**Kick-off: twin-hull radio-controlled bait boat**

Carp anglers want to place bait and a baited rig well beyond casting range, in quiet water and at a marked spot. Our dealers want a boat that one person can carry, load and keep running without sending it back. We plan 20,000 a year.

What it must do:
- Carry 1 kg of loose bait and a separate 0.5 kg load with the rig. Release each on command, in either order, without catching the line.
- Reach 1 m/s fully loaded, and turn within a 1.5 m radius.
- Answer the handset at 400 m over open water. Our 200 mm 2.4 GHz whip, with a 1/4-36 SMA thread, screws on.
- Run for 4 hours at a mean draw of 15 W.
- Weigh 2.5 kg with its battery, and lift by one hand when full: 40 N.
- Fit a 560 x 300 x 250 mm bag with the whip off.
- Keep its inside dry through an hour afloat at full load. Expect rain, weed and knocks against the bank.
- Let a dealer change a failed drive without opening the boat.

What it must take:
- Our 7.4 V, 10 Ah pack, 38 x 75 x 67 mm high, 420 g, lifted out at the waterside for charging.
- Our depth transducer, 32 mm across, looking straight down.
- Our 20 mm square GPS and compass module, which needs open sky and distance from steel and heavy currents.

Cost: aim for 100 euros at the factory gate, without handset and battery.

We are a leisure-goods maker with our own assembly hall and moulding shop. Regular suppliers cover die casting, machining, thermoforming, pressing, extrusion, blow and rotational moulding, rubber, wire forms, die cutting, electronics and finishing.

---

**What the loads ask for**

Boat and bait together weigh 4 kg, so a steady lift is 39 N. The main release must hold 10 N and still open with a small actuator. Four hours at 15 W is 60 Wh, and the pack holds 7.4 x 10 = 74 Wh. The remaining questions are trim, keeping water out, and drives that can be changed from outside.

**Where 1.5 kg of bait sits**

Two bays side by side at the stern would be simple to empty. But 1.5 kg at 222 mm aft of midlength trims the boat with 3.3 N m. With the 1 kg in a centre hopper, 46 mm aft of midlength, and only 0.5 kg in a stern bay, it is 1.5 N m. I take the second layout. The hopper empties through an 82 x 70 mm outlet into the tunnel between the keels. The bay slopes down to a door in the transom.

The pack stands in the bow and offsets part of the stern load. The transducer sits in a well that hangs from the tunnel's roof, ahead of the hopper. The GPS module goes under the starboard quarter, 272 mm aft of the pack, and the whip to port.

**Two shells and a seam under water**

At 20,000 a year, injection moulds pay. Thermoformed shells would be cheaper to tool, but they cannot form the bosses, seal groove and screw feet on the inner face. Hull and deck are therefore moulded in ABS with 2.4 mm walls.

A welded seam would be tight but would end most repair inside. I use 24 thread-forming screws. A tongue on the deck presses a 2.5 mm silicone seal down to 1.9 mm, which is 24% squeeze, and the screw feet stop it there. Between screws the shells give; I expect 14 to 20% to remain, so the silicone is soft, 20 Shore A.

The bay belongs to the deck, so the seam dips 23 mm to pass beneath it. Keeping the seam level would put the bay's floor above the rim and cost about a quarter of its depth. The dip lies under water when the boat is full, so its tightness stays open.

**Releases that need little torque**

A servo straight on the flap's hinge would have to hold 10 N x 41 mm = 0.41 N m, and a micro servo stalls at 0.18 N m. Instead, a pointed catch turns under the flap's aft edge. With the flap's own 0.9 N, the catch carries 10.9 x 41/59 = 7.6 N. At a friction of 0.3 and a 19 mm reach, its tip takes 0.3 x 7.6 x 19 = 43 N mm to turn, and the tilted spindle adds roughly 30 N mm in its bracket. For a moment that is above the servo's 60 N mm rating, but well under its stall. The load runs along the spindle, so the servo does not have to hold it.

The flap falls by its weight. Its hinge runs along the boat, so the open flap hangs edge-on to the flow; hinged across the boat it would be a brake. It stops against the port keel, about 2.5 mm above the keels' bottoms. The stern door is hinged nearly upright, so a torsion spring opens it through 96 degrees. The same servo, bracket, spindle and catch serve both.

Door and flap are blanked in dies from 1.5 mm sheet: the flap from stainless 304, as its weight opens it, and the door from aluminium, as it has a spring. The line has a 1.6 mm gap at the door's sides and between the flap and the outlet's rim.

**Drives that hang outside the hull**

A rudder adds a shaft through the hull and does little at low speed. Two propellers 166 mm apart steer by their difference in speed.

Motors inside the keels would be sheltered, but a worn shaft seal would then flood the hull, and changing a motor would mean opening the seam. Each motor therefore sits in a sealed pod under a cut-back keel. Four screws and one plug release it, and potting round the plug's socket shuts the pod off from the hull.

The cost aim decides the motor: a brushed 385 needs one simple bridge, a brushless one a three-phase controller. It drives a 35 mm propeller of 20 mm pitch without gears. At 6,000 rpm the pitch speed is 20 mm x 100/s = 2 m/s, which leaves half for slip at the required speed. I estimate 10 mN m and 1.5 A there. The bridge limits current to 2.2 A, which gives about 16 mN m. That limits the thrust to roughly 2 pi x 16/20 = 5 N.

Copper loss is 1.5² x 1.2 = 2.7 W, and ABS would keep that heat in. The motor is screwed to a 2 mm aluminium plate whose rim lies in the water. A brass fork passes torque to the 4 mm stainless shaft but no thrust. The shaft runs in two sintered bushes, with two lip seals between them.

A slotted guard keeps weed from the propeller. Its ring is 44 mm across at the most, 3 mm under the keel's step and 6 mm above the keel line. Pod, cap and guard each fit either side, so one mould makes both; only the propellers are handed.

**Battery, lid and handle**

The pack's diagonal is 84 mm, so the hatch is 88 mm. A bayonet lid needs no tool: 32 degrees of turn squeezes a sponge ring from 3.5 to 2.4 mm. A foam pad under the lid holds the pack down.

The handle is a webbing strap with a rubber grip, arched over the hopper, with 59 mm on either side for pouring. The strap leaves its seats at 25 and 29 degrees, so a 40 N lift pulls up to 45 N along it. Two M3 screws at each end take this at about 45/(2 x 5) = 4.5 MPa in shear, and 3 mm tapped stainless plates spread it under the deck.

**Leads**

Everything passes the main switch and an 8 A fuse. Motor pairs of 0.33 mm² run along the keels, with a loop that lets a pod be drawn down to its plug. Leads to the deck have enough slack to plug them in while it is held 120 mm above the hull.

**Building and servicing it**

Each pod is built, closed and leak-tested on the bench, then screwed under its keel. Transducer, board and battery tray go into the open hull; lamps, handle, aerial socket, GPS and door go on the open deck. Then the seal is laid, the leads are plugged in and the deck is screwed down. The guards, flap, pack and lid follow. A guard comes off by two screws without opening its pod.

**Check against the brief**

- Bag: met, 507 x 268 x 221 mm with the whip off, and still met at 246 mm high with the raised handle asked for under payload.
- Mass: open. The parts add up to about 2.41 kg before the leads and the main board's components, which leaves about 90 g for both. A stainless door would add 74 cm² x 0.15 cm x 5.2 g/cm³ = 58 g and leave only about 30 g. The higher hopper and handle asked for under payload will take about 40 g of the 90, and the leads and components may then still bring it slightly over 2.5 kg. To be weighed; if it is over, a flap of 1.2 mm sheet saves 79 cm² x 0.03 cm x 7.9 g/cm³ = 19 g.
- Payload: missed for light bait. Level with its rim the stern bay holds about 43 cm² x 11 cm = 0.47 litres, so the 0.5 kg load fits only if it is denser than about 1.1 kg per litre. The buyer must say how bulky it is; for a lighter one the bay's rim and door must rise. The hopper, too, takes 1 kg of bait only if it is dense. Release of the full hopper is to be tested, as its catch needs an estimated 75 N mm, over the servo's rating of 60 but under its stall of 180. Level with its lowest edge the hopper holds about 1.1 litres, so bait lighter than 0.9 kg per litre fills it before 1 kg. Pellets and boilies, at about 0.65 kg per litre, need 1.54 litres: before release the hopper's mouth must be 20 mm wider across the boat and its rim level, 25 mm above the present lowest edge, with the handle raised as much. That adds 0.09 litres below that edge and 210 cm² x 2.5 cm = 0.53 litres above it, 1.72 in all, enough for bait down to 0.58 kg per litre. Still to be worked out are the coaming, whose sides lean inward as they rise while the hopper widens, and taller seats for the strap's clamps. The model still has the narrower hopper mouth with its lower, uneven rim, and the lower handle.
- Release in either order: each has its own servo, so neither waits for the other. Both are shut again by hand. Release at full load and free running of the line are to be tested.
- Speed, turning radius and reach: to be tested.
- Running time: met on a new pack, 74/15 = 4.9 hours, if the mean draw holds. At full speed, about 25 W, it is 3 hours.
- Lift: met at the clamps' screws, with 4.5 MPa in shear and about 50 in bending against A2's yield of at least 210; strap and deck to be tested.
- Dry inside: to be tested, and the point I watch most. Full, the boat should trim to about z 115 at the transom, which wets the bay's floor and puts the dipped seam some 20 mm under. The sponge gasket at the hopper's outlet is under water too. If the dip leaks, its screws, up to 42 mm apart, must stand closer.
- Weed and knocks: to be tested. The controller stops a motor held at its current limit for two seconds.
- Drive change from outside: met, four screws and a plug.
- Pack, whip, transducer and GPS: all fit. The GPS has only the ABS deck above it, but enough distance from steel and currents isn't shown: the door's hinge is about 45 mm away and the starboard motor 120 mm. Compass error is to be tested with the motors running, and the module moved if calibration can't remove it.
- Cost: not costed. Brushed motors, shared pod moulds and one catch set used twice serve it.

design.py (build123d, millimetres) builds the pieces and their assembly, and ends with product, the parts list, where each made piece names the folder of its shop programs. Its other words: bodies: what moves as one, the first standing still; joins: how the copies of a body hold; joints: a tree, each at 0 in the pose drawn; after: joints that move first; holds_by: the pair that keeps a setting, or hand, or load; stops: copies that meet at the end of a range; springs: their two ends; cables: drawn only; order: each copy with the way it comes from, and how far; show: about six seconds of the product at work; carries: the load of its use; yearly: how many are made in a year; spec: the ratings, loads, sizes and flows of such a product; turn: leaves its place by turning; drives: what moves each axis; tools: tool points with their payload; balances: it walks, flies, swims or balances. Part 1 of 3:

FILE: design.py
"""Twin-hull radio-controlled bait boat with a centre hopper and a stern bay. The bow is at x = 0, port is -y, the keels stand on z = 0."""

import math
from bisect import bisect
from functools import cache
from itertools import accumulate

from build123d import *


# Shells and their seam
WALL = 2.4
LENGTH = 506
SEAM_Z, RIM_H = 114, 11  # lower edge and height of the deck's skirt
RIM_LINE = [(0, 0), (4, 21), (14, 40), (34, 62), (54, 78), (72, 90), (83, 98), (93, 107), (104, 113), (123, 120), (143, 126), (170, 131), (202, 133.4), (240, 133.5), (300, 133),
            (350, 131.5), (400, 130), (450, 127.5), (470, 126.5), (483, 124.5), (494, 117.5), (503, 104), (LENGTH, 88)]  # half of the plan outline
KNUCKLE = [(0, 0), (78, 4), (98, 0)]  # the seam rises to a knuckle abreast of the lid
DIP_TOP, DIP_FOOT, DIP_DEPTH, DIP_R = 68, 55, 23, 20  # the seam dips round the stern bay: half widths, depth, corner
HOUSE_IN, HOUSE_DRAFT = 8.5, 2  # the deck's side stands so far inside the rim

# Deck rows: x, then the camber's half breadth and crown, then the coaming's half breadth and top
DECK_EDGE_Z, FOREDECK_Z = 131, 158
DECK_ROWS = [(-10, 50, -13, 84, 70), (9, 50, 0, 84, 80), (30, 50, 14, 84, 92), (55, 72, 27, 84, 105), (90, 96, 35, 84, 122), (130, 114, 38, 85, 146), (155, 120, 41, 88, 162), (175, 123, 43, 91, 172),
             (200, 125, 45, 93, 179), (235, 125, 45, 95, 183), (280, 125, 44, 95, 183), (335, 124, 41, 94, 178), (390, 123, 35, 92, 171), (430, 121, 31, 90, 170), (510, 117, 24, 86, 171)]
COAMING_Z, COAMING_LEAN = 168, 9  # height at which its half breadth holds; lean of its sides
SCOOP_Z, SCOOP_R, SCOOP_SLOPE, SCOOP_OVAL = 158, 66, 0.75, 0.76  # the hollow behind the lid that leaves the two wings
DISH = 4  # the coaming's top is lower by this in the middle
HOOD_X, HOOD_Z, HOOD_W, HOOD_R, HOOD_LEAN = 17, 155, 42, 10, 5  # lamp hood: foot of its face, top, width at the rim, crown, lean of its face
LID_X, COLLAR_D, COLLAR_Z = 129, 129, 165
COLLAR_BLEND, HOOD_BLEND = 2, 1.5  # where they meet the deck
NECK_D, NECK_Z, HATCH_D = 111, 177.2, 88

# Hoppers
HOPPER_X = 299
MOUTH, MOUTH_R, MOUTH_Z = 145, 34, 180
FLOOR_L, FLOOR_W, FLOOR_R = 94, 84, 22
OUTLET_L, OUTLET_W, OUTLET_R = 82, 70, 16
BAY_LINE = [(362, 184), (413, 156), (421, 140), (443, 136), (452, 114), (515, 108.5)]  # ramp, two steps and floor
BAY_W, BAY_Z, BAY_DRAFT = 110, 126, 5  # width at that height
BAY_CORNER = [(360, 14), (415, 10), (445, 12), (490, 22), (520, 22)]

# Hull rows: x, half breadth at the seam, tunnel roof in the middle and at the keel, tunnel half width, keel bottom inboard and outboard
HULL_ROWS = [(7.5, 28, 124, 126, 14, 128, 133), (14.5, 32, 116, 118, 16, 120, 126), (26, 41.5, 105, 108, 22, 111, 119), (45, 57.5, 96, 102, 35, 105, 113), (70, 75, 91, 102, 52, 104, 108), (86, 86, 90, 102, 62, 102, 104),
             (94, 92, 89, 101, 64, 95, 96), (102, 98, 89, 100, 63, 79, 79), (112, 103, 89, 98, 60, 63, 63), (125, 108, 89, 96, 56, 47, 47), (145, 114, 88, 92, 51, 30, 30), (165, 118, 88, 89, 49, 18, 18),
             (195, 121, 88, 88, 48, 7, 7), (230, 121.5, 88, 88, 48, 1, 1), (265, 121, 88, 88, 48, 0, 0), (330, 120, 88, 88, 48, 0, 0), (400, 118, 88, 88, 48, 0, 0), (450, 115.5, 88, 88, 49, 0, 0),
             (470, 114.3, 88, 88, 49.5, 0, 0), (481, 111.5, 88, 88, 50, 0, 0), (491, 104.5, 88, 88, 50.5, 0, 0), (500, 95, 88, 88, 51, 0, 0)]
SIDE_LEAN, TUNNEL_LEAN, BILGE_R, ARCH_R = 6.5, 5.5, 21, 13
STEP_X, STEP_Z, HEEL_X, TRANSOM_X = 327, 53, 484, 491  # the keels are cut back for the pods
PAD_X, PAD_L, PAD_Z = 309, 140, 82  # flat land under the tunnel for flap and catch
WELL_X, WELL_D, WELL_Z = 214, 42, 40  # transducer well

# Seam: the deck's tongue squeezes the seal in a groove on the hull's flange
FLANGE_UP, FLANGE_IN = 0.3, 2.8  # the flange's underside above the skirt's edge, its rim inside the skirt
SEAL_IN, SEAL_W, SEAL_T, SEAL_GAP = 9.5, 2.8, 2.5, 1.9  # the middle of seal, tongue and groove lies so far inside the rim
SEAM_DRAFT, SEAL_GROOVE, KERB_T, KERB_H, LIP_T, LIP_UP = 0.55, 3.8, 1, 1.7, 1.1, 6.5  # the groove's walls: a low kerb outboard, a high lip inboard
RIM_SCREW_IN, RIM_SLOT = 5.6, (3.5, 2.7)  # the slots point at the boat's middle, so that the two shells may shrink unequally
RIM_SCREW_SHARES = (0.036, 0.08, 0.127, 0.175, 0.225, 0.275, 0.33, 0.405, 0.463)  # along each side from the quarter
TRANSOM_SCREWS = (13, 39, 74)
OUTLET_SCREWS = [(HOPPER_X + x, y) for y in (-20, 20) for x in (-52, 52)]
OUTLET_GASKET_T, OUTLET_GAP, OUTLET_LIP, OUTLET_LAND, OUTLET_POST_D = 2.5, 1.6, 1.5, 9, 7.7
PILOT_22, CLEAR_22, PILOT_29, CLEAR_29 = 1.75, 2.5, 2.3, 3.3  # holes for 2.2 and 2.9 thread-forming screws
HINGE_HOLE = 3.4  # drilled through the bay's wall

# Handle
CLAMP_SEATS = [((207, 174.5), 25), ((400, 166), -29)]  # middle (x, z) and slope of each plinth
CLAMP_L, CLAMP_W, CLAMP_H, CLAMP_PITCH = 31, 33, 4.4, 13
CLAMP_SLOT = (4.2, 3.4)  # moulded upright through the plinth for a screw that leans
STRAP_W, STRAP_WAIST, STRAP_T, STRAP_R, STRAP_TAIL = 25, 18, 1.5, 115, 14
GRIP_W, GRIP_T, GRIP_SWEEP, GRIP_LEAN = 24, 20, 70, 1
RIB_COUNT, RIB_PITCH = 8, 5.2  # degrees from rib to rib
BACKING_L, BACKING_W, BACKING_T = 21, 26, 3

# Lamps
LAMP_Z, LAMP_HOLE = 143, 9
TAIL_Y, TAIL_Z, TAIL_HOLE = 81, 133, 5.1

# Lid
LID_D, LID_Z, LID_H = 118, 182, 16
WINDOW_L, WINDOW_W = 14, 33
EAR_R, EAR_SPAN, LID_TWIST, EAR_ANGLES = 48, 24, 32, (60, 180, 300)  # bayonet
LINER_SCREW_R = 37
INDICATOR_L, INDICATOR_W, INDICATOR_AFT, INDICATOR_PITCH = 36, 54, 9.5, 45
INDICATOR_LEAD, INDICATOR_LAMPS = (23, -20), [-11, -5.5, 0, 5.5, 11]
LID_SOCKET = (10, -21)  # under the liner
LID_SEAL_D, LID_SEAL_W, LID_SEAL_T, LINER_SPOT = 100.4, 3.3, 3.5, 0.6
POD_RING, STALK_RING, OUTLET_RING, SPINDLE_RING = (34, 1.5), (12, 1.5), (3, 2), (3.2, 1)  # O-rings

# Inside the bow
PACK_L, PACK_W, PACK_H, PACK_Z = 38, 75, 67, 98
TRAY_WALL, TRAY_TOP, TRAY_EAR_Y, TRAY_EAR_Z = 2, 148, 46, 106
SWITCH_X, TRAY_RIB_X = -35, 15  # from the lid's axis
PAD_D, PAD_T = 24, 10
BOARD_X, BOARD_Z, BOARD_L, BOARD_W, BOARD_T = 197, 104, 72, 96, 1.6
BOARD_HOLES = [(x, y) for x in (-31, 31) for y in (-43, 43)]
# Sockets on the main board: kind, ways, x, y, turn
SOCKETS = {"J1": ("VH", 2, -14, 40, 180), "J2": ("VH", 2, 29, 1, 90), "J3": ("VH", 2, 29, 21, 90), "J4": ("XH", 3, 30, -23.5, 90), "J5": ("XH", 3, 30, -12, 90), "J6": ("XH", 2, -30, 14, 90),
           "J7": ("XH", 2, 30, -34, 90), "J8": ("XH", 2, 30, 35, 90), "J9": ("XH", 2, -30, 28, 90), "J10": ("XH", 4, -30, 1, 90), "J11": ("XH", 6, -30, -18, 90)}
SOCKET_KINDS = {"XH": (2.5, 4.9, 5.75, 7, 0.64), "VH": (3.96, 3.9, 8.5, 9.4, 1.14)}  # JST series: pitch, length over the end pins, width, height, pin
PACK_SOCKET, XT30, XT30_L, XT30_GRIP = (32, 0), (10.2, 5.2), 9.4, 12  # place from the lid's axis; section and length of its housing; the plug with its grip cap
PLUG_TIGHT = 0.04
TRANSDUCER_D, TRANSDUCER_H = 32, 14

AERIAL_AT, AERIAL_Z, AERIAL_WALL, AERIAL_PAD, AERIAL_HOLE = (452, -68), 170.4, 3.2, 11.5, 6.5
SMA_D, SMA_PITCH, SMA_L, SMA_FLATS, WHIP_UP, WHIP_L = 6.35, 0.706, 11.4, 8, 4.6, 202  # SMA, 1/4-36
AERIAL_PLUG = (-5.9, -38.7)  # on the main board
GPS_AT, GPS_Z, GPS_W = (430, 73), 166.6, 20

# Pods, along x
POD_Y, POD_Z = 83, 28
POD_NOSE, POD_END, POD_D, POD_BORE = 330, 397, 37.4, 33
POST_XS, POST_Y, POST_D, POST_FOOT = (341, 381), 22.5, 7.6, 23
STALK_X, STALK_D, STALK_SPIGOT, STALK_UP, RING_SEAT = 345, 18.4, 12, 3.5, 1.15
STALK_RIB_X, STALK_RIB_T, STALK_RIB_H = 7.6, 1.5, 7.2  # ribs across each keel, fore and aft of the stalk, keep the floor down on its O-ring
STALK_WELL, WELL_FLOOR, WELL_LEDGE, POTTING_TOP, LEAD_PITCH, LEAD_D = 9.7, 19, 23, 25.5, 3, 1.6  # the socket's well, above the pod's axis
POD_EAR_Y, POD_EAR_D = 26, 7.4
LUG_R, LUG_D, LUG_L, LUG_ANGLES = 23.2, 5.8, 13, (60, 120, 270)  # for the cap's own screws
PLATE_T, DOWEL_Y, DOWEL_D = 2, 13.8, 2.5
CAP_T, CAP_D, CUP_END, TUBE_END = 3, 41, 420, 473.7
CAP_X = POD_END + PLATE_T
GUARD_L, GUARD_D, GUARD_WALL, GUARD_EAR = 99, 44, 2, 11
SLOT_COUNT, SLOT_W, SLOT_FROM, SLOT_TO = 10, 6, 12, 68
COUPLING_X, COUPLING_L, COUPLING_D, MOTOR_BORE = 401.5, 12.5, 7, 2.28
FORK_W, TANG_T, TANG_L = 2.5, 2.2, 5  # the shaft's tang slides in the coupling's fork
SHAFT_X, SHAFT_END, SHAFT_D, SHAFT_PLAY, STUB_D, THREAD_L = 410, 497, 4, 0.03, 3, 10
CLIP_X, CLIP_GROOVE, CLIP_T, WASHER_T = 416.2, 3.2, 0.6, 0.8  # DIN 6799 and the thrust washers
CONE_X, CONE_L = 476.3, 0.9  # it opens the seals' lips, which thread and cross hole pass without touching
PIN_X, PIN_D, PIN_L, PIN_HOLE = 478, 1.2, 7, 1.25
PROP_X, HUB_L, HUB_D, HUB_BORE, PROP_PITCH, BLADES, NUT_WASHER_T = 476.6, 13.4, 10, 3.05, 20, 3, 0.5
BLADE_ROWS = [(3.5, 8, 2.0), (7, 10.5, 1.7), (10, 12.5, 1.5), (12.8, 13, 1.3), (15.2, 11.5, 1.15), (16.6, 8.5, 1.05), (17.4, 4, 1.0)]  # radius, chord, thickness

# Hinges, door and flap
SHEET_T, LEAF_T, HINGE_PIN, KNUCKLE_PLAY, CURL = 1.5, 1.5, 3, 0.2, 280
LEAF_W, LEAF_L, LEAF_ROOT, LEAF_HOLE_X, LEAF_PITCH = 26, 15.5, 3.1, 10.5, 14
INNER_KNUCKLE, OUTER_KNUCKLE = (3.8, 9.6), (9.8, 15.5)  # from the hinge's middle
HINGE_L, DOOR_PIN_L = 2 * OUTER_KNUCKLE[1], 30
STOP_T, STOP_KNEE, STOP_TIP, STOP_BEND = 2, -3, 6.3, 5  # the plate under the wall leaf that the open door's leaf lands on
NUT_STRIP_W, NUT_STRIP_L = 7.4, 26
DOOR_X, HINGE_Z, DOOR_LEAN = 501.3, 154, 1  # the door's outer face at the hinge's height
DOOR_FOOT, DOOR_TOP, DOOR_GAP, DOOR_R, DOOR_FOOT_R = 105, 177.5, 1.6, 10, 25
SPRING_WIRE, SPRING_D, SPRING_TURNS, SPRING_PITCH, SPRING_LEG, SPRING_KNEE = 0.6, 4.6, 9.5, 0.68, 8.5, 1.1
STRIP_L, STRIP_W, STRIP_PITCH, STRIP_BOSS_Z, FLAP_LEAF_W = 104, 11.6, 96, 91, 76  # the flap's fixed and moving leaves
FLAP_KNUCKLE, STRIP_KNUCKLE, FLAP_PIN_L = (33, 36.8), (37, 41), 8
FLAP_Y, FLAP_L, FLAP_W = -41, 106, 75  # the hinge's axis
DOOR_OPEN, FLAP_OPEN = 96, 103.3  # the door lands on its stop plate and the flap on the port keel

# Catches and their servos
CATCH_Y, CATCH_Z = -69, 154
FLAP_CATCH = (365, 18)
CATCH_TIP, CATCH_LOBE, CATCH_TURN = 19, 7, 75
CATCH_UP = 7.47  # the catch's underside beyond the bracket's seat
SPINDLE_D, SPINDLE_PLAY, SPINDLE_FLATS, SPINDLE_HUB, SPINDLE_FROM, SPINDLE_NECK, SPINDLE_THREAD = 5, 0.06, 3.8, 7.4, -9, -3.5, 6
NOSE_D, SERVO_SEAT = 9, -17.7
SPLINE_FLOAT = 0.4  # the servo's spline stops short of the socket's floor, so the spindle is never pinched endwise

# Bought units
MOTOR_D, MOTOR_L, MOTOR_SHAFT, MOTOR_SHAFT_L, MOTOR_BOSS, MOTOR_HOLES = 27.7, 37.8, 2.3, 12, 10, (-8, 8)  # size 385
SERVO_L, SERVO_W, SERVO_AXIS, SERVO_EARS, SERVO_EAR_T, SERVO_UP, SERVO_DOWN = 22.8, 12.2, 6.1, (-19.2, 8.6), 2.5, 6.8, 15.9  # micro size
SPLINE_D, SPLINE_TEETH, SPLINE_TOP = 4.8, 21, 13.8
SWITCH_HOLE = 20
BUSH_D, BUSH_L, BUSH_FLANGE, BUSH_FLANGE_T, BUSH_SEAT, LIP_SEAL_L, SEAT_L = 8, 6, 12, 2, 7.95, 2, 8.2  # one reamed seat takes a lip seal and then a bush


UP, DOWN = (Align.CENTER, Align.CENTER, Align.MIN), (Align.CENTER, Align.CENTER, Align.MAX)


def tan(degrees):
    return math.tan(math.radians(degrees))


def sin(degrees):
    return math.sin(math.radians(degrees))


def cos(degrees):
    return math.cos(math.radians(degrees))


def steps(start, end, count):
    return [start + (end - start) * k / count for k in range(count + 1)]


def faired(rows, x):
    """The row at x, on curves that pass through the given rows and never overshoot them."""
    k = min(max(bisect([r[0] for r in rows], x) - 1, 0), len(rows) - 2)
    h = rows[k + 1][0] - rows[k][0]
    t, out = (x - rows[k][0]) / h, []
    for i in range(1, len(rows[0])):
        rates = [(rows[j + 1][i] - rows[j][i]) / (rows[j + 1][0] - rows[j][0]) for j in (max(k - 1, 0), k, min(k + 1, len(rows) - 2))]
        p, q = (2 * a * b / (a + b) if a * b > 0 else 0 for a, b in zip(rates, rates[1:]))
        out.append((1 + 2 * t) * (1 - t) ** 2 * rows[k][i] + t * (1 - t) ** 2 * h * p + t * t * (3 - 2 * t) * rows[k + 1][i] + t * t * (t - 1) * h * q)
    return out


def blend(a, b, width):
    """The lesser of a and b, with the corner between them rounded."""
    return min(a, b) - max(width - abs(a - b), 0) ** 2 / (4 * width)


def rounded(points):
    """A flat face inside the points (u, v) or (u, v, corner radius)."""
    face = Face(Wire.make_polygon([p[:2] for p in points]))
    for u, v, r in (p for p in points if len(p) == 3):
        face = face.fillet_2d(r, [min(face.vertices(), key=lambda c: math.hypot(c.X - u, c.Y - v))])
    return face if face.normal_at().Z > 0 else -face


def mirrored(points):
    """Half an outline, and its other half across v."""
    return points + [(-p[0], *p[1:]) for p in reversed(points) if p[0]]


def turned(points):
    """A body of revolution about z from its half section (r, z) or (r, z, corner radius)."""
    return Solid.revolve(Plane.XZ * rounded(points), 360, Axis.Z)


def taper(d, z0, z1, draft=1.0, at=(0, 0)):
    """A round boss or core pin, d across at z0, that narrows by its draft toward z1."""
    base, high = Plane((*at, z0), z_dir=(0, 0, z1 - z0)), abs(z1 - z0)
    return Solid.make_cone(d / 2, d / 2 - high * tan(draft), high, base) if draft else Solid.make_cylinder(d / 2, high, base)


def block(length, width, r, z0, z1, draft=1.0, at=(0, 0)):
    """A block with round corners, of that size at z0, that narrows by its draft toward z1."""
    less = abs(z1 - z0) * tan(draft)
    return funnel([(length, width, r, z0), (length - 2 * less, width - 2 * less, max(r - less, r / 3), z1)], at)


def funnel(levels, at=(0, 0)):
    """A ruled body through rounded rectangles (length, width, radius, z)."""
    return Solid.make_loft([Pos(*at, z) * rounded(mirrored([(a / 2, -b / 2, r), (a / 2, b / 2, r)])).outer_wire() for a, b, r, z in levels], ruled=True)


def skin(grid, wall, depth):
    """The body on one side of a surface lofted through half sections; with wall, the surface lies so far toward that side."""
    rows = [[Vector(x, -y, z) for x, y, z in half[:0:-1]] + [Vector(p) for p in half] for half in grid]
    span = lambda line, k: line[min(k + 1, len(line) - 1)] - line[max(k - 1, 0)]
    columns = list(zip(*rows))
    rows = [[p + span(columns[j], i).cross(span(row, j)).normalized() * (wall if depth > 0 else -wall) for j, p in enumerate(row)] for i, row in enumerate(rows)]
    count = len(rows[0]) - 3
    sections = [Wire([Edge.make_bspline(row, [0, 0, 0, *range(count + 1), count, count, count], 3)]) for row in rows]
    return Solid.extrude(Shell.make_loft(sections).face(), (0, 0, depth))


def prism(face, *way):
    return Solid.extrude(face, way)


def sector(r0, r1, middle, span):
    """A flat piece of a ring about the origin."""
    arcs = [[Vector(r * cos(a), r * sin(a)) for a in steps(middle - way * span / 2, middle + way * span / 2, 2)] for r, way in ((r1, 1), (r0, -1))]
    return Face(Wire([Edge.make_three_point_arc(*arcs[0]), Edge.make_line(arcs[0][2], arcs[1][0]), Edge.make_three_point_arc(*arcs[1]), Edge.make_line(arcs[1][2], arcs[0][0])]))


def hollowed(body, room, side):
    """The wall between two bodies that are cut square by one level plane, at their foot (side 0) or their top (side -1)."""
    outer, inner = (b.faces().filter_by(Plane.XY).sort_by(Axis.Z)[side] for b in (body, room))
    edge = Face(outer.outer_wire(), [inner.outer_wire()])
    return Solid(Shell([edge, *(f for f in body.faces() + room.faces() if f not in (outer, inner))]))


def pocketed(body, tool, radius):
    """The body with the tool cut away, and the pocket's mouth rounded."""
    whole = body.cut(tool).solid()
    return whole.fillet(radius, new_edges(body, tool, combined=whole))


def blended(body, boss, radius):
    """The body with the boss added, and the corner between them rounded."""
    whole = body.fuse(boss).solid()
    return whole.fillet(radius, new_edges(body, boss, combined=whole))


# Places that several pieces share
def lamp_face():
    return Plane((HOOD_X + (LAMP_Z - SEAM_Z - RIM_H) * tan(HOOD_LEAN), 0, LAMP_Z), x_dir=(0, -1, 0), z_dir=(-cos(HOOD_LEAN), 0, sin(HOOD_LEAN)))


def transom(y, z):
    """The inside of the deck's transom: z points aft and x up."""
    x = LENGTH - HOUSE_IN - WALL - (z - SEAM_Z - RIM_H) * tan(HOUSE_DRAFT)
    return Plane((x, y, z), x_dir=(-sin(HOUSE_DRAFT), 0, cos(HOUSE_DRAFT)), z_dir=(cos(HOUSE_DRAFT), 0, sin(HOUSE_DRAFT)))


def clamp_seat(k):
    (x, z), slope = CLAMP_SEATS[k]
    return Plane((x, 0, z), x_dir=(cos(slope), 0, sin(slope)), z_dir=(-sin(slope), 0, cos(slope)))


def bay_side(z):
    return BAY_W / 2 + (z - BAY_Z) * tan(BAY_DRAFT)


def flap_hinge_z():
    return PAD_Z - LEAF_T - HINGE_PIN / 2


def flap_under_z():
    return flap_hinge_z() - (HINGE_PIN + KNUCKLE_PLAY) / 2


def flap_latch():
    """The seat of the flap's servo bracket on the tunnel roof: z points down."""
    return Plane((*FLAP_CATCH, flap_under_z() + CATCH_UP), x_dir=(0, 1, 0), z_dir=(0, 0, -1))


def door_hinge():
    """The door's hinge: y runs up the pin, z is square to the bay's starboard wall and x points aft along it."""
    wall, pin = Vector(0, -cos(BAY_DRAFT), sin(BAY_DRAFT)), Vector(tan(DOOR_LEAN), tan(BAY_DRAFT), 1).normalized()
    at = Vector(DOOR_X - (HINGE_PIN + KNUCKLE_PLAY) / 2, bay_side(HINGE_Z), HINGE_Z) + wall * (STOP_T + LEAF_T + HINGE_PIN / 2)
    return Plane(at, x_dir=pin.cross(wall), z_dir=wall)


def door_face():
    """The door's inner face: x points to starboard and z aft."""
    return Plane((DOOR_X - SHEET_T, 0, HINGE_Z), x_dir=(0, 1, 0), z_dir=(cos(DOOR_LEAN), 0, -sin(DOOR_LEAN)))


def door_leaf():
    """The hinge's frame for the door's leaf: z points forward, square to the door."""
    forward = -door_face().z_dir
    return Plane(door_hinge().origin, x_dir=forward.cross(door_hinge().y_dir), z_dir=forward)


def flap_leaf():
    return Plane((HOPPER_X, FLAP_Y, flap_hinge_z()), x_dir=(0, -1, 0), z_dir=(0, 0, 1))


def leaf_rivets(frame):
    """The rivets of a moving leaf, on the face of the sheet that it carries."""
    return [frame * Pos(-LEAF_HOLE_X, y, SHEET_T - (HINGE_PIN + KNUCKLE_PLAY) / 2) for y in (-LEAF_PITCH / 2, LEAF_PITCH / 2)]


def shaft_line(side, x):
    """A place on a propeller's axis: z points aft and y up."""
    return Plane((x, side * POD_Y, POD_Z), x_dir=(0, 1, 0), z_dir=(1, 0, 0)).location


def wall_screws():
    """Where the fixed leaf's screws enter the bay's wall."""
    return [door_hinge() * Pos(-LEAF_HOLE_X, y, -STOP_T - LEAF_T - HINGE_PIN / 2) for y in (-LEAF_PITCH / 2, LEAF_PITCH / 2)]


@cache
def rim_line(inset=0.0):
    """The plan outline from the port quarter round the bow, moved inboard."""
    points = [Vector(x, -y) for x, y in RIM_LINE[:0:-1]] + [Vector(p) for p in RIM_LINE]
    run = [0, *accumulate((b - a).length for a, b in zip(points, points[1:]))]
    if inset:
        points = [p + rim_line().tangent_at(p).cross(Vector(0, 0, inset)) for p in points]
    return Edge.make_spline(points, [(0, -1), (0, -1)], parameters=run, scale=False)


@cache
def plan(inset, draft=0.0, z0=80, z1=135, panels=1):
    """The plan outline as a prism, its side in so many panels; the inset holds at the rim's top and grows upward by the draft."""
    sides, ends = [Pos(0, 0, z) * rim_line(inset + (z - SEAM_Z - RIM_H) * tan(draft)) for z in (z0, z1)], steps(0, 1, panels)
    return Solid.make_loft([Wire([*(map(side.trim, ends, ends[1:]) if panels > 1 else [side]), Edge.make_line(side @ 1, side @ 0)]) for side in sides], ruled=True)


def seam_z(x, y):
    """Height of the skirt's lower edge, away from the dip's flanks."""
    for (x0, z0), (x1, z1) in zip(KNUCKLE, KNUCKLE[1:]):
        if x < x1:
            return SEAM_Z + z0 + (z1 - z0) * (x - x0) / (x1 - x0)
    return SEAM_Z - DIP_DEPTH * (x > HEEL_X and abs(y) < DIP_FOOT)


@cache
def under_seam(rise, dip=True):
    """All that lies below the seam, lifted by rise."""
    z = SEAM_Z + rise
    line = [(-60, seam_z(-60, 0) + rise), (KNUCKLE[1][0], z + KNUCKLE[1][1], 40), (KNUCKLE[2][0], z, 40), (LENGTH + 60, z), (LENGTH + 60, -60), (-60, -60)]
    with BuildPart() as below:
        extrude(Plane.XZ * rounded(line), 200, both=True)
        if dip:
            side = rise * tan(30)
            notch = [(DIP_FOOT - side, z - DIP_DEPTH, DIP_R - rise), (DIP_TOP - side, z, 3 + rise), (DIP_TOP + 20, z), (DIP_TOP + 20, z + 9)]
            extrude(Plane.YZ.offset(HEEL_X - 14) * rounded(mirrored(notch)), 120, mode=Mode.SUBTRACT)
    return below.part.solid()


def deck_height(x, y, row):
    """Cambered side decks and foredeck, blended into the coaming with its swept wings."""
    breadth, crown, coaming, top = row
    camber = DECK_EDGE_Z + crown - max(crown, DECK_ROWS[2][2]) * (y / breadth) ** 2
    low = blend(camber, FOREDECK_Z, 7)
    scoop = SCOOP_Z + SCOOP_SLOPE * (math.hypot(max(x - LID_X, 0), SCOOP_OVAL * y) - SCOOP_R)
    roof = blend(top - DISH * math.exp(-((y / 55) ** 2)) * (top > COAMING_Z) * min((top - COAMING_Z) / 12, 1), scoop, 7)
    under, over = 20, 200
    for _ in range(24):
        z = (under + over) / 2
        flank = (y - coaming + (z - COAMING_Z) * tan(COAMING_LEAN)) * cos(COAMING_LEAN)
        under, over = (z, over) if blend(z - low, -blend(roof - z, -flank, 10), 7) < 0 else (under, z)
    return z


def deck_grid():
    grid = []
    for x in steps(2, 128, 14)[:-1] + steps(128, 240, 20)[:-1] + [240, 248, 259, 273] + steps(290, 504, 11):
        row = faired(DECK_ROWS, x)
        across = steps(0, row[2] - 19, 8) + [row[2] + d for d in (-13, -8.5, -5, -2.5, -0.6, 1, 2.5, 4.2, 6.3, 9, 12.5, 17)] + steps(row[2] + 23, 138, 3)
        grid.append([(x, y, deck_height(x, y, row)) for y in across])
    return grid


@cache
def hopper(wall):
    """The centre hopper's room, grown by wall."""
    floor = PAD_Z + 2 * WALL + OUTLET_GAP
    flare = lambda foot, mouth, z: foot + (mouth - foot) * (z - floor) / (MOUTH_Z - floor)
    grow = 1.05 * wall
    return funnel([(flare(FLOOR_L, MOUTH, z) + 2 * grow, flare(FLOOR_W, MOUTH, z) + 2 * grow, flare(FLOOR_R, MOUTH_R, z) + grow, z) for z in (floor - wall, 200)], (HOPPER_X, 0))


@cache
def bay(wall):
    """The stern bay's room, grown by wall."""
    line = Wire.make_polygon(BAY_LINE, close=False)
    line = line.fillet_2d(9, [v for v in line.vertices() if BAY_LINE[0][0] < v.X < BAY_LINE[-1][0]])
    grid = []
    for at in (line.position_at(s) for s in steps(0, 1, 50)):
        x, z, r = at.X, at.Y, faired(BAY_CORNER, at.X)[0]
        centre = bay_side(z + r) - r / cos(BAY_DRAFT)
        corner = [(centre + r * sin(a), z + r - r * cos(a)) for a in steps(0, 90 - BAY_DRAFT, 5)]
        side = [(bay_side(h), h) for h in (corner[-1][1] + (230 - corner[-1][1]) * t for t in (0.04, 0.12, 0.3, 0.6, 1))]
        grid.append([(x, y, h) for y, h in [(centre * t, z) for t in (0, 0.35, 0.65, 0.87)] + corner + side])
    return skin(grid, -wall, 120)


def hood(wall):
    """The bow lamp's hood: an arch that runs aft into the foredeck."""
    foot = SEAM_Z + RIM_H + 2
    arch = [(HOOD_R + 0.5 - 0.75 * wall, HOOD_Z - wall, HOOD_R + 2 - wall), (HOOD_W / 2 - wall, foot - wall / 3)]
    body = prism(Plane.YZ * rounded(mirrored(arch)), 64 - wall, 0, 0).split(lamp_face().offset(-wall), Keep.BOTTOM).solid()
    front = body.faces().sort_by(Axis.X)[0]
    return body.fillet(3.2 - wall, [e for e in front.edges() if e.center().Z > foot + 4])


def collar(wall):
    """The ledge under the lid and the neck that stands in it."""
    r, neck = COLLAR_D / 2 - wall, NECK_D / 2 - wall
    return Pos(LID_X, 0) * turned([(0, 140 - wall), (r + 2, 140 - wall), (r, COLLAR_Z - wall, 3 - wall), (neck + 0.3, COLLAR_Z - wall), (neck, NECK_Z - wall), (0, NECK_Z - wall)])


def plinth(k, wall):
    """The flat seat of a strap clamp."""
    (x, z), slope = CLAMP_SEATS[k]
    body = funnel([(CLAMP_L * cos(slope) + more - 2 * wall, CLAMP_W + more - 2 * wall, 3.5 - wall, level) for more, level in ((3, z - 17 - wall), (0.8, z + 15))], (x, 0))
    return body.split(clamp_seat(k).offset(-wall), Keep.BOTTOM).solid()


@cache
def deck_body(wall):
    """The deck above its rim, solid; with wall, the room under it."""
    body = (plan(HOUSE_IN + wall, HOUSE_DRAFT, 80, 200, panels=7) & skin(deck_grid(), wall, -170)).solid()
    crown = max((f for f in body.faces() if f.bounding_box().min.Z > SEAM_Z), key=lambda f: f.area)
    body = body.fillet(4.8 - wall, crown.edges())
    body = blended(blended(body, collar(wall), COLLAR_BLEND + wall), hood(wall), HOOD_BLEND + wall)
    body = pocketed(body, hopper(wall), 5.5 - wall)
    body = body.cut(bay(wall)).solid() if wall else pocketed(body, bay(0), 3.6)
    return body.fuse(plinth(0, wall), plinth(1, wall)).solid()


def hull_grid():
    grid = []
    for x in steps(HULL_ROWS[0][0], 76, 10)[:-1] + steps(76, 132, 14)[:-1] + [132, 138, 146, 156, 168, 182, 198] + steps(216, 440, 11) + [456, 468, 477, 485, 492, 500]:
        side, crown, eave, tunnel, keel, bilge = faired(HULL_ROWS, x)
        inner, outer = tunnel + math.hypot(7, (eave - keel) * tan(TUNNEL_LEAN)), side - (SEAM_Z - bilge) * tan(SIDE_LEAN)
        corners = [Vector(x, y, z) for y, z in ((tunnel / 2, crown + (eave - crown) / 4), (tunnel, eave), (inner, keel), (outer, bilge), (side + 30 * tan(SIDE_LEAN), SEAM_Z + 30))]
        half = [Vector(x, 0, crown), Vector(x, tunnel / 4, crown + (eave - crown) / 16), corners[0]]
        for before, at, after, r, count in zip(corners, corners[1:], corners[2:], (ARCH_R, BILGE_R, BILGE_R), (2, 4, 1)):
            a, b = (at + (p - at).normalized() * blend(r, 0.45 * (p - at).length, 4) for p in (before, after))
            half += [half[-1] + (a - half[-1]) * t for t in steps(0, 1, count)[1:]]
            half += [a * (1 - t) ** 2 + at * 2 * t * (1 - t) + b * t * t for t in steps(0, 1, 5)[1:]]
        half += [half[-1] + (corners[-1] - half[-1]) * t for t in (0.1, 0.25, 0.45, 0.7, 1)]
        grid.append([tuple(p) for p in half])
    return grid


@cache
def hull_body(wall):
    """The hull below its flange, solid and running up past the seam; with wall, the room in it."""
    body = skin(hull_grid(), wall, 170).split(Plane.XY.offset(SEAM_Z + 15), Keep.BOTTOM).solid()
    rake = (TRANSOM_X - HEEL_X) / (SEAM_Z - STEP_Z)
    line = [(STEP_X - 3 - wall, -20), (STEP_X + 1 - wall, STEP_Z + wall, 3 + wall), (HEEL_X - wall, STEP_Z + wall, 9 - wall), (TRANSOM_X + 40 * rake - wall, SEAM_Z + 40), (LENGTH + 20, SEAM_Z + 40), (LENGTH + 20, -20)]
    step = prism(Plane.XZ.offset(160) * rounded(line), 0, 320, 0)
    cut = body.cut(step).solid()
    body = cut.fillet(5 - wall, [e for e in new_edges(body, step, combined=cut) if e.bounding_box().min.Z < SEAM_Z + 10])
    land = block(PAD_L - 2 * wall + 2, 132, 3, PAD_Z + 16, PAD_Z + wall, 4, (PAD_X, 0))
    r = WELL_D / 2 - wall
    well = Pos(WELL_X, 0) * turned([(0, WELL_Z + wall), (r - 0.6, WELL_Z + wall, 3 - wall), (r + 0.6, PAD_Z + 16), (0, PAD_Z + 16)])
    return body.fuse(land, well).solid()


def rim_screws():
    """Each rim screw's place, on the skirt's lower edge."""
    side = [rim_line(RIM_SCREW_IN).position_at(s) for s in RIM_SCREW_SHARES] + [Vector(LENGTH - RIM_SCREW_IN, -y) for y in TRANSOM_SCREWS]
    return [(p.X, way * p.Y, seam_z(p.X, p.Y)) for way in (1, -1) for p in side]


def rim_heading(x, y):
    along = rim_line(RIM_SCREW_IN).tangent_at((x, y)) if x < LENGTH - RIM_SCREW_IN else Vector(0, 1)
    return math.degrees(math.atan2(along.Y, along.X))


def pod_posts():
    return [(x, side * POD_Y + y) for side in (-1, 1) for x in POST_XS for y in (-POST_Y, POST_Y)]


def strip_screws():
    return [(HOPPER_X + x, FLAP_Y) for x in (-STRIP_PITCH / 2, STRIP_PITCH / 2)]


def clamp_holes():
    return [clamp_seat(k) * Pos(x, 0) for k in (0, 1) for x in (-CLAMP_PITCH / 2, CLAMP_PITCH / 2)]


def side_pins(reach):
    """The core pins for the bow lamp's hole and the transom's three. They draw along the boat with the wall's lean as their draft, and have their size at its inside."""
    holes = [(lamp_face().offset(-WALL), LAMP_HOLE, HOOD_LEAN), (transom(CATCH_Y, CATCH_Z), NOSE_D, HOUSE_DRAFT), *[(transom(y, TAIL_Z), TAIL_HOLE, HOUSE_DRAFT) for y in (-TAIL_Y, TAIL_Y)]]
    return [Plane(wall.origin, z_dir=(wall.z_dir.X, 0, 0)) * taper(d - 2 * tan(lean), -1, reach, -lean) for wall, d, lean in holes]


def band(outer, inner):
    """A wall along the plan outline between two insets, which narrows upward."""
    return plan(outer, SEAM_DRAFT) - plan(inner, -SEAM_DRAFT, 70, 140)


def deck_rim():
    """The skirt, and inside it the tongue, which meets the seal's middle all round."""
    tongue = FLANGE_UP + WALL + SEAL_GAP
    rim = (plan(0, 1) & under_seam(RIM_H)).solid()
    side = [f for f in rim.faces() if abs(f.normal_at().Z - sin(1)) < 0.01]
    rim = rim.fillet(2, [e for f in side for e in f.edges() if e.center().Z > 85 and e.bounding_box().min.Z > 85])
    bridges = [Location((x, y), rim_heading(x, y)) * block(5.3, 9, 0.5, z + 13, z) for x, y, z in rim_screws()]
    channel = (plan(WALL - 0.2, 1, 60) & under_seam(RIM_H - WALL)) - (plan(SEAL_IN - WALL / 2, -SEAM_DRAFT, 70, 140).fuse(*bridges) - under_seam(tongue))
    with BuildPart() as skirt:
        add(rim - under_seam(0) - plan(SEAL_IN + WALL / 2, SEAM_DRAFT, 70, 140) - channel)
        # Screw feet that stop on the hull's flange, and pilot holes
        add([taper(4.5, z + tongue + 1, z + FLANGE_UP + WALL + 0.2, 1, (x, y)) for x, y, z in rim_screws()])
        add([taper(PILOT_22 + 0.05, z + 2, z + RIM_H - 1.5, 0.5, (x, y)) for x, y, z in rim_screws()], mode=Mode.SUBTRACT)
    return skirt.part


def deck_fittings():
    """What stands in the room under the deck: the outlet's posts, the sill that carries the tongue in the dip, and the seats of aerial and GPS."""
    posts = [taper(OUTLET_POST_D, SEAM_Z, PAD_Z + WALL + OUTLET_GAP, 0.7, at) for at in OUTLET_SCREWS]
    x, top = LENGTH - SEAL_IN - WALL / 2 - 0.1, SEAM_Z + RIM_H
    sill = prism(Plane.XZ.offset(DIP_TOP + 7) * rounded([(x, top), (x + (top - 70) * tan(SEAM_DRAFT), 70), (LENGTH, 70), (LENGTH, top)]), 0, 2 * (DIP_TOP + 7), 0)
    seats = [taper(AERIAL_PAD - 1, AERIAL_Z, AERIAL_Z - AERIAL_WALL, 1, AERIAL_AT), block(GPS_W + 4, GPS_W - 2, 1, GPS_Z + 2, GPS_Z, 2, GPS_AT)]
    ribs = [block(1.6, 10, 0.3, GPS_Z + 1, GPS_Z - 6, 1, (GPS_AT[0] + side * (GPS_W / 2 + 0.9), GPS_AT[1])) for side in (-1, 1)]  # they square the compass to the keels
    return [*posts, sill, *seats, *ribs]


@cache
def deck_moulding():
    body = deck_body(0).fuse(taper(AERIAL_PAD, AERIAL_Z - 2, AERIAL_Z, 2, AERIAL_AT))
    shell = hollowed(body, deck_body(WALL).cut(*deck_fittings()), 0)
    pilots = [taper(PILOT_22 + 0.1, PAD_Z + 3, PAD_Z + 14.5, 0.5, at) for at in OUTLET_SCREWS]
    outlet = block(OUTLET_L + 0.4, OUTLET_W + 0.4, OUTLET_R, PAD_Z + 10, PAD_Z, 2, (HOPPER_X, 0))
    with BuildSketch() as slot:
        SlotOverall(*CLAMP_SLOT)
    holes = [Pos((place * Pos(0, 0, -WALL / 2)).position) * Pos(0, 0, -4) * prism(slot.sketch.face(), 0, 0, 8) for place in clamp_holes()]
    holes.append(taper(AERIAL_HOLE, AERIAL_Z + 1, AERIAL_Z - AERIAL_WALL - 1, 0, AERIAL_AT))
    # Hatch with the bayonet's notches and stops
    with BuildSketch(Plane((LID_X, 0, NECK_Z))) as hatch:
        Circle(HATCH_D / 2)
        add([sector(HATCH_D / 2 - 1, EAR_R + 0.6, a + LID_TWIST, EAR_SPAN + 2) for a in EAR_ANGLES])
    with BuildSketch(Plane((LID_X, 0, NECK_Z - WALL))) as stops:
        add([sector(HATCH_D / 2 + 1, NECK_D / 2 - 1.5, a + stop, 2.5) for a in EAR_ANGLES for stop in (-EAR_SPAN / 2 - 1.25, LID_TWIST + EAR_SPAN / 2 + 2.25)])
    with BuildPart() as deck:
        add(shell.cut(under_seam(RIM_H - 1) - plan(HOUSE_IN + 8, 0, -70, 140), outlet, *pilots, *holes, prism(hatch.sketch.face(), 0, 0, -WALL)))
        add([deck_rim(), *(prism(stop, 0, 0, -WALL) for stop in stops.sketch.faces())])
    return deck.part


def make_deck():
    with BuildPart() as deck:
        add(deck_moulding())
        add(side_pins(WALL + 1.5) + [place * taper(HINGE_HOLE, 0.5, -WALL - 0.5, 0) for place in wall_screws()], mode=Mode.SUBTRACT)
    return deck.part


@cache
def make_hull():
    top, groove = FLANGE_UP + WALL, (SEAL_IN - SEAL_GROOVE / 2, SEAL_IN + SEAL_GROOVE / 2)
    flange = plan(FLANGE_IN, 0, 80, SEAM_Z + 13) - under_seam(FLANGE_UP) - hull_body(WALL / 2)
    lip = (band(groove[1], groove[1] + LIP_T) & under_seam(LIP_UP)) - under_seam(top - 1)
    kerb = ((band(groove[0] - KERB_T, groove[0]) & under_seam(top + KERB_H)) - under_seam(top - 1)).cut(*[taper(6, z, z + 8, 0, (x, y)) for x, y, z in rim_screws()])
    seats = [taper(4.8, z + top + 0.2, z + FLANGE_UP - 0.2, 0, (x, y)) for x, y, z in rim_screws()]
    slots = [Location((x, y, z - 1), math.degrees(math.atan2(y, x - LENGTH / 2))) * prism(SlotOverall(*RIM_SLOT).face(), 0, 0, 5) for x, y, z in rim_screws()]
    bosses = [(BOARD_Z, 13, (BOARD_X + x, y)) for x, y in BOARD_HOLES] + [(TRAY_EAR_Z, 10, (LID_X, y)) for y in (-TRAY_EAR_Y, TRAY_EAR_Y)]  # top, depth of the pilot hole, place
    standing = [taper(6.75, z - 26, z, 1, at) for z, _, at in bosses] + [taper(7, STEP_Z + 1, STEP_Z + 11, 1, at) for at in pod_posts()]
    standing += [block(STALK_RIB_T, 70, 0.3, STEP_Z + 1, STEP_Z + WALL + STALK_RIB_H, 0.6, (STALK_X + x, y)) for x in (-STALK_RIB_X, STALK_RIB_X) for y in (-POD_Y, POD_Y)]
    standing += [taper(5.6, PAD_Z + 1, STRIP_BOSS_Z, 1, at) for at in strip_screws()]
    standing.append(flap_latch() * block(36, 15, 2, 3, 0, 2, (-5.3, 0)))
    standing += [block(1.9, 56, 0.5, PAD_Z + 4, PACK_Z - TRAY_WALL, 1, (LID_X + x, 0)) for x in (-TRAY_RIB_X, TRAY_RIB_X)]  # the tray stands on these
    # The hopper's floor lands on the outlet's upper rim, and the lower leaves the line's gap over the flap
    rims = [block(OUTLET_L + 2 * OUTLET_LIP, OUTLET_W + 2 * OUTLET_LIP, OUTLET_R + OUTLET_LIP, PAD_Z + 1, z, 0, (HOPPER_X, 0)) for z in (PAD_Z - OUTLET_LIP, PAD_Z + WALL + OUTLET_GAP)]
    ways = [block(OUTLET_L, OUTLET_W, OUTLET_R, PAD_Z + WALL, z, -2, (HOPPER_X, 0)) for z in (PAD_Z - 3, PAD_Z + 6)]
    ways += [taper(STALK_SPIGOT + 0.4, STEP_Z - 1, STEP_Z + 4, 1, (STALK_X, y)) for y in (-POD_Y, POD_Y)] + [taper(NOSE_D + 0.15, PAD_Z - 1, PAD_Z + 6, 0.6, FLAP_CATCH)]
    ways.append(block(2 * FLAP_KNUCKLE[1] + 0.6, 5, 1, PAD_Z - 1, PAD_Z + 0.5, 3, (HOPPER_X, FLAP_Y)))  # room for the flap's knuckles
    ways += [taper(CLEAR_22, PAD_Z - 1, PAD_Z + 4, 0, at) for at in OUTLET_SCREWS]
    pilots = [taper(PILOT_29 + 0.1, STEP_Z - 1, STEP_Z + 9, 0.5, at) for at in pod_posts()] + [taper(PILOT_29 + 0.1, z + 1, z - depth, 0.5, at) for z, depth, at in bosses]
    pilots += [taper(PILOT_22 + 0.05, PAD_Z - 1, STRIP_BOSS_Z - 1.8, 0.5, at) for at in strip_screws()]
    with BuildPart() as hull:
        add(hollowed(hull_body(0), hull_body(WALL).cut(*standing), -1))
        add(flange)
        add(under_seam(top), mode=Mode.INTERSECT)
        add([lip, kerb, *seats, *rims])
        add(slots + ways + pilots, mode=Mode.SUBTRACT)
    return hull.part


def make_hull_seal():
    """One moulded loop of 20 Shore A that follows the seam; drawn free, the tongue sinks into it."""
    with BuildPart() as seal:
        add(plan(SEAL_IN - SEAL_W / 2) - plan(SEAL_IN + SEAL_W / 2, 0, 70, 140))
        add(under_seam(FLANGE_UP + WALL + SEAL_T), mode=Mode.INTERSECT)
        add(under_seam(FLANGE_UP + WALL), mode=Mode.SUBTRACT)
    return seal.part


def make_outlet_gasket():
    """Closed-cell sponge, drawn free."""
    screws, ring = [(x - HOPPER_X, y) for x, y in OUTLET_SCREWS], OUTLET_RING[0] / 2 + OUTLET_RING[1]
    with BuildPart() as gasket:
        with BuildSketch():
            RectangleRounded(OUTLET_L + 2 * OUTLET_LAND, OUTLET_W + 2 * OUTLET_LAND, OUTLET_R + OUTLET_LAND)
            RectangleRounded(OUTLET_L + 2 * OUTLET_LIP + 0.6, OUTLET_W + 2 * OUTLET_LIP + 0.6, OUTLET_R + OUTLET_LIP + 0.3, mode=Mode.SUBTRACT)
            with Locations(screws):
                Circle(ring + 2)
                Circle(ring + 0.2, mode=Mode.SUBTRACT)
        extrude(amount=OUTLET_GASKET_T)
    return gasket.part


# Lid: its top is at z = 0
LINER_TOP = NECK_Z - WALL - LID_Z


def liner_screws():
    return [(LINER_SCREW_R * cos(a), LINER_SCREW_R * sin(a)) for a in EAR_ANGLES]


def make_lid():
    r, ring = LID_D / 2, LID_SEAL_D / 2
    with BuildPart() as lid:
        add(turned([(0, 0), (r - 0.3, 0, 2.8), (r, -LID_H), (r - WALL + 0.2, -LID_H), (r - WALL - 0.1, -WALL, 0.4), (0, -WALL)]))
        # Two ribs make the seal's groove
        add([turned([(a, -WALL), (a + 1.5, -WALL), (a + 1.4, -WALL - 1.8), (a + 0.1, -WALL - 1.8)]) for a in (ring - 1.7, ring + LID_SEAL_W + 0.2)])
        add([taper(5, -WALL, LINER_TOP, 1, at) for at in liner_screws()])
        add([taper(PILOT_22 + 0.05, LINER_TOP, -1.4, 0.5, at) for at in liner_screws()], mode=Mode.SUBTRACT)
        with BuildSketch():
            RectangleRounded(WINDOW_L + 0.2, WINDOW_W + 0.2, 1.1)
        extrude(amount=-WALL, mode=Mode.SUBTRACT)
    return lid.part


def make_lid_seal():
    """Closed-cell sponge, soft enough for a hand to turn the lid on."""
    with BuildPart() as seal:
        with BuildSketch():
            Circle(LID_SEAL_D / 2 + LID_SEAL_W)
            Circle(LID_SEAL_D / 2, mode=Mode.SUBTRACT)
        extrude(amount=LID_SEAL_T)
    return seal.part


def make_window():
    with BuildPart() as window:
        with BuildSketch(Plane.XY.offset(-WALL)):
            RectangleRounded(WINDOW_L + 5, WINDOW_W + 5, 2)
        extrude(amount=-1.2)
        with BuildSketch():
            RectangleRounded(WINDOW_L, WINDOW_W, 1)
        extrude(amount=-WALL)
        add(block(WINDOW_L - 3.2, WINDOW_W - 3.2, 1, -WALL - 1.2, -1.6, 2), mode=Mode.SUBTRACT)
    return window.part

def make_lid_liner():
    """The top of its plate is at z = 0, with a rim above it."""
    r = HATCH_D / 2 - 0.25
    with BuildPart() as liner:
        add(turned([(0, 0), (r - 2, 0), (r - 1.9, 2.2), (r - 0.5, 2.2), (r - 0.08, 1.7), (r, -WALL), (0, -WALL)]))
        with BuildSketch():
            add([sector(r - 1, EAR_R, a, EAR_SPAN) for a in EAR_ANGLES])
        extrude(amount=-WALL)
        # A ramp on each ear's leading edge draws the lid down on its seal
        for a in EAR_ANGLES:
            ramp = prism(Plane.YZ.offset(r + 0.1) * rounded([(-1, -1.6), (9, 0.05), (-1, 0.05)]), 6, 0, 0)
            add(Rot(0, 0, a - EAR_SPAN / 2) * ramp, mode=Mode.SUBTRACT)
        add([taper(5, -WALL, -WALL - 3, 1, (0, y)) for y in (-INDICATOR_PITCH / 2, INDICATOR_PITCH / 2)])
        add([block(1.4, 7, 0.3, -WALL, -WALL - 2.8, 1, (LID_SOCKET[0] + x, LID_SOCKET[1] - 3.5)) for x in (-4.5, 4.5)])  # the lead's socket is bonded between these
        add([taper(PILOT_22 + 0.05, 0, -WALL - 3, 0.5, (0, y)) for y in (-INDICATOR_PITCH / 2, INDICATOR_PITCH / 2)], mode=Mode.SUBTRACT)
        with BuildSketch():
            with Locations(liner_screws()):
                Circle(CLEAR_22 / 2)
            with Locations(INDICATOR_LEAD):
                Circle(4.5)
        extrude(amount=-WALL, mode=Mode.SUBTRACT)
        add([taper(5, -WALL, LINER_SPOT - WALL, 0, at) for at in liner_screws()], mode=Mode.SUBTRACT)
    return liner.part


def make_indicator_board():
    with BuildPart() as board:
        with BuildSketch():
            with Locations((INDICATOR_AFT, 0)):
                RectangleRounded(INDICATOR_L, INDICATOR_W, 2)
            with Locations((0, -INDICATOR_PITCH / 2), (0, INDICATOR_PITCH / 2)):
                Circle(1.35, mode=Mode.SUBTRACT)
        extrude(amount=BOARD_T)
    return board.part


def make_battery_pad():
    with BuildPart() as pad:
        Cylinder(PAD_D / 2, PAD_T, align=UP)
    return pad.part


def make_battery_tray():
    """The pack stands on z = 0."""
    top, ear, grow = TRAY_TOP - PACK_Z, TRAY_EAR_Z - PACK_Z, 2 * TRAY_WALL
    with BuildPart() as tray:
        for x, length, width in ((SWITCH_X + 1, 35, 30), (PACK_SOCKET[0] - 2.5, 27, 18)):
            add(block(length, width, 3, top, top - 8, 1, (x, 0)))
            add(block(length - grow, width - grow, 1.5, top - 8, top - TRAY_WALL, 1, (x, 0)), mode=Mode.SUBTRACT)
        add(block(PACK_L + 0.6 + grow, PACK_W + 0.6 + grow, 8 + TRAY_WALL, -TRAY_WALL, top, -1))
        add(block(14, 2 * TRAY_EAR_Y + 10, 4, ear, ear + WALL, 1))
        add(block(PACK_L + 0.6, PACK_W + 0.6, 8, 0, top + 1, -1), mode=Mode.SUBTRACT)
        # Finger slots above the ears
        add(block(15, 2 * TRAY_EAR_Y + 20, 1, ear + WALL, top + 1, -3), mode=Mode.SUBTRACT)
        add(taper(SWITCH_HOLE, top, top - TRAY_WALL, 0, (SWITCH_X, 0)), mode=Mode.SUBTRACT)
        # The pack's socket is bonded into a sleeve, and stands on its ledge
        add(block(XT30[0] + 3.6, XT30[1] + 3.6, 1.5, top - 1, top - XT30_L - 0.5, 1, PACK_SOCKET))
        add(block(XT30[0] + 0.1, XT30[1] + 0.1, 0.3, top - XT30_L + 1, top, -0.6, PACK_SOCKET), mode=Mode.SUBTRACT)
        add(block(XT30[0] - 2, XT30[1] - 2, 0.3, top - XT30_L + 1, top - XT30_L - 0.5, 0, PACK_SOCKET), mode=Mode.SUBTRACT)
        add([taper(CLEAR_29, ear, ear + WALL, 0, (0, y)) for y in (-TRAY_EAR_Y, TRAY_EAR_Y)], mode=Mode.SUBTRACT)
    return tray.part


def make_main_board():
    with BuildPart() as board:
        with BuildSketch():
            RectangleRounded(BOARD_L, BOARD_W, 3)
            with Locations(BOARD_HOLES):
                Circle(1.6, mode=Mode.SUBTRACT)
            with Locations([Location((x, y), turn) for kind, _, x, y, turn in SOCKETS.values() if kind == "VH"]), GridLocations(SOCKET_KINDS["VH"][0], 0, 2, 1):
                Circle(0.85, mode=Mode.SUBTRACT)  # for the power sockets' pins
        extrude(amount=BOARD_T)
    return board.part


def make_lamp_lens():
    """Its flange lies on the hood's face at z = 0; the LED goes in from behind."""
    r = LAMP_HOLE / 2 - 0.05
    with BuildPart() as lens:
        add(turned([(0, 2.8), (3, 2.8, 6), (r + 2, 1.2), (r + 2, 0), (r, 0), (r - 0.1, -7), (2.62, -7), (2.55, 0.8, 2.3), (0, 0.8)]))
    return lens.part


# Handle
def strap_arc():
    """The centre of the strap's arch, which both clamp seats touch, and its straight runs from there to each seat's middle."""
    (front, aft), reach = (clamp_seat(k) for k in (0, 1)), STRAP_R
    a, b = (p.z_dir.dot(p.origin) - reach for p in (front, aft))
    across = front.z_dir.X * aft.z_dir.Z - front.z_dir.Z * aft.z_dir.X
    centre = Vector((a * aft.z_dir.Z - b * front.z_dir.Z) / across, 0, (b * front.z_dir.X - a * aft.z_dir.X) / across)
    return centre, (centre - front.origin).dot(front.x_dir), (aft.origin - centre).dot(aft.x_dir)


def strap_end(run):
    """One straight end, from the arch outward along x."""
    with BuildSketch() as end:
        side = [(0, STRAP_WAIST / 2), (20, STRAP_WAIST / 2, 6), (26, STRAP_W / 2, 6), (run + STRAP_TAIL, STRAP_W / 2, 2)]
        add(rounded(side + [(p[0], -p[1], *p[2:]) for p in reversed(side)]))
        with Locations((run - CLAMP_PITCH / 2, 0), (run + CLAMP_PITCH / 2, 0)):
            Circle(1.7, mode=Mode.SUBTRACT)
    return end.sketch.face()


def make_strap():
    """Webbing, arched about the origin; it is narrower inside the grip."""
    _, fore, aft = strap_arc()
    rise, fall = CLAMP_SEATS[0][1], -CLAMP_SEATS[1][1]
    with BuildPart() as strap:
        with BuildSketch(Plane.XZ):
            add(sector(STRAP_R, STRAP_R + STRAP_T, 90 + (rise - fall) / 2, rise + fall))
        extrude(amount=STRAP_WAIST / 2, both=True)
        add(Rot(0, fall, 0) * Pos(0, 0, STRAP_R) * prism(strap_end(aft), 0, 0, STRAP_T))
        add(Rot(0, -rise, 0) * Pos(0, 0, STRAP_R) * Rot(0, 0, 180) * prism(strap_end(fore), 0, 0, STRAP_T))
    return strap.part


def grip_body():
    """The grip before the strap's room is taken out: an arched oval in a thicker sleeve that is ribbed on top."""
    middle = STRAP_R + STRAP_T / 2

    def arch(width, thick, sweep):
        oval = Plane((0, 0, middle), x_dir=(0, 1, 0), z_dir=(1, 0, 0)) * Face(Wire([Edge.make_ellipse(width / 2, thick / 2)]))
        return Rot(0, -sweep / 2, 0) * Solid.revolve(oval, sweep, Axis.Y)

    with BuildPart() as grip:
        add(arch(GRIP_W, GRIP_T, GRIP_SWEEP))
        add(arch(GRIP_W + 2.6, GRIP_T + 2.6, GRIP_SWEEP - 10) & block(106, GRIP_W + 4, 13.5, 90, 140, 0))
        for k in range(RIB_COUNT):
            add(Rot(0, (k - (RIB_COUNT - 1) / 2) * RIB_PITCH, 0) * Solid.make_torus(9, 3.3, Plane((0, 0, middle + 2), x_dir=(0, 0, -1), z_dir=(1, 0, 0))))
    return grip.part


def make_grip():
    with BuildPart() as grip:
        add(Rot(0, GRIP_LEAN, 0) * grip_body())
        add(make_strap(), mode=Mode.SUBTRACT)
    return grip.part


def make_strap_clamp():
    half = CLAMP_L / 2
    with BuildPart() as clamp:
        with BuildSketch():
            add(rounded([(-half, -CLAMP_W / 2, 1.5), (half, -CLAMP_W / 2, 9), (half, CLAMP_W / 2, 9), (-half, CLAMP_W / 2, 1.5)]))
        extrude(amount=CLAMP_H, taper=2)
        fillet(clamp.edges().group_by(Axis.Z)[-1], 0.8)
        Box(CLAMP_L + 2, STRAP_W + 0.6, STRAP_T - 0.3, align=UP, mode=Mode.SUBTRACT)  # the strap's channel
        with BuildSketch(Plane.XY.offset(CLAMP_H)):
            with Locations((-2, 0)), GridLocations(3.3, 20, 7, 2):
                Rectangle(1.7, 7.5)
            with GridLocations(3.3, 0, 2, 1):
                Rectangle(1.7, 6.5)
        extrude(amount=-1.8, mode=Mode.SUBTRACT)
        with BuildSketch(Plane.XY.offset(CLAMP_H)):
            SlotCenterToCenter(CLAMP_PITCH, 8)
        extrude(amount=-0.8, mode=Mode.SUBTRACT)
        add([taper(3.4, 0, CLAMP_H, 0, (x, 0)) for x in (-CLAMP_PITCH / 2, CLAMP_PITCH / 2)], mode=Mode.SUBTRACT)
    return clamp.part


def tapped_plate(length, width, pitch):
    with BuildPart() as plate:
        with BuildSketch():
            RectangleRounded(length, width, 3)
            with GridLocations(pitch, 0, 2, 1):
                Circle(1.5, mode=Mode.SUBTRACT)  # M3
        extrude(amount=BACKING_T)
    return plate.part


def make_backing_plate():
    return tapped_plate(BACKING_L, BACKING_W, CLAMP_PITCH)


# Drive pods
def pod_ears():
    return [(x, 0) for x in (-POD_EAR_Y, POD_EAR_Y)]


def pod_lugs():
    return [(LUG_R * cos(a), LUG_R * sin(a)) for a in LUG_ANGLES]


def pod_flange():
    """The outline of motor plate and cap: ears for the guard's screws and lugs for the cap's own."""
    with BuildSketch() as flange:
        Circle(CAP_D / 2)
        SlotCenterToCenter(2 * POD_EAR_Y, POD_EAR_D)
        for a in LUG_ANGLES:
            SlotCenterPoint((LUG_R / 2 * cos(a), LUG_R / 2 * sin(a)), (LUG_R * cos(a), LUG_R * sin(a)), LUG_D)
        fillet([v for v in flange.vertices() if abs(math.hypot(v.X, v.Y) - CAP_D / 2) < 0.01], 1.2)
        with Locations(pod_ears()):
            Circle(CLEAR_29 / 2, mode=Mode.SUBTRACT)
        with Locations(pod_lugs()):
            Circle(CLEAR_22 / 2, mode=Mode.SUBTRACT)
    return flange.sketch.face()


def ring_seat():
    """The outer radius of the seats in which an O-ring lies against each face of the motor plate."""
    return POD_RING[0] / 2 + POD_RING[1] + 0.1


def pod_room():
    """The pod's bore along z, with the O-ring's seat and four ribs that guide the motor's can.."""
    bore, nose = POD_BORE / 2, POD_NOSE - POD_END
    room = turned([(0, nose + 2.2), (bore - 0.6, nose + 3, 7), (bore, -RING_SEAT), (ring_seat(), -RING_SEAT), (ring_seat(), 0), (0, 0)])
    return room.cut(*[Rot(0, 0, a) * block(6, 2, 0.3, nose, -8, 0.55, (MOTOR_D / 2 + 2.9, 0)) for a in (45, 135, 225, 315)])


def pod_lug(y, z):
    """A lug for a cap screw, carried down to the plane in which the mould parts."""
    r, way = LUG_D / 2, math.copysign(1, z)
    foot = r + abs(z) * tan(0.6)
    section = rounded([(y - foot, 0), (y + foot, 0), (y + r, z + way * r, r - 0.1), (y - r, z + way * r, r - 0.1)])
    return prism(Plane.YZ * section, -LUG_L - 1, 0, 0).split(Plane((-LUG_L, 0, 0), z_dir=(cos(1), 0, -way * sin(1))))


def stalk_well(top):
    """The well in the stalk, up to that height, with two ledges for the socket.."""
    well = taper(STALK_WELL, WELL_FLOOR, top, -0.55)
    return well.cut(*[block(4, 1.2, 0.2, WELL_FLOOR, WELL_LEDGE, 0.6, (x, 0)) for x in (-3.8, 3.8)])
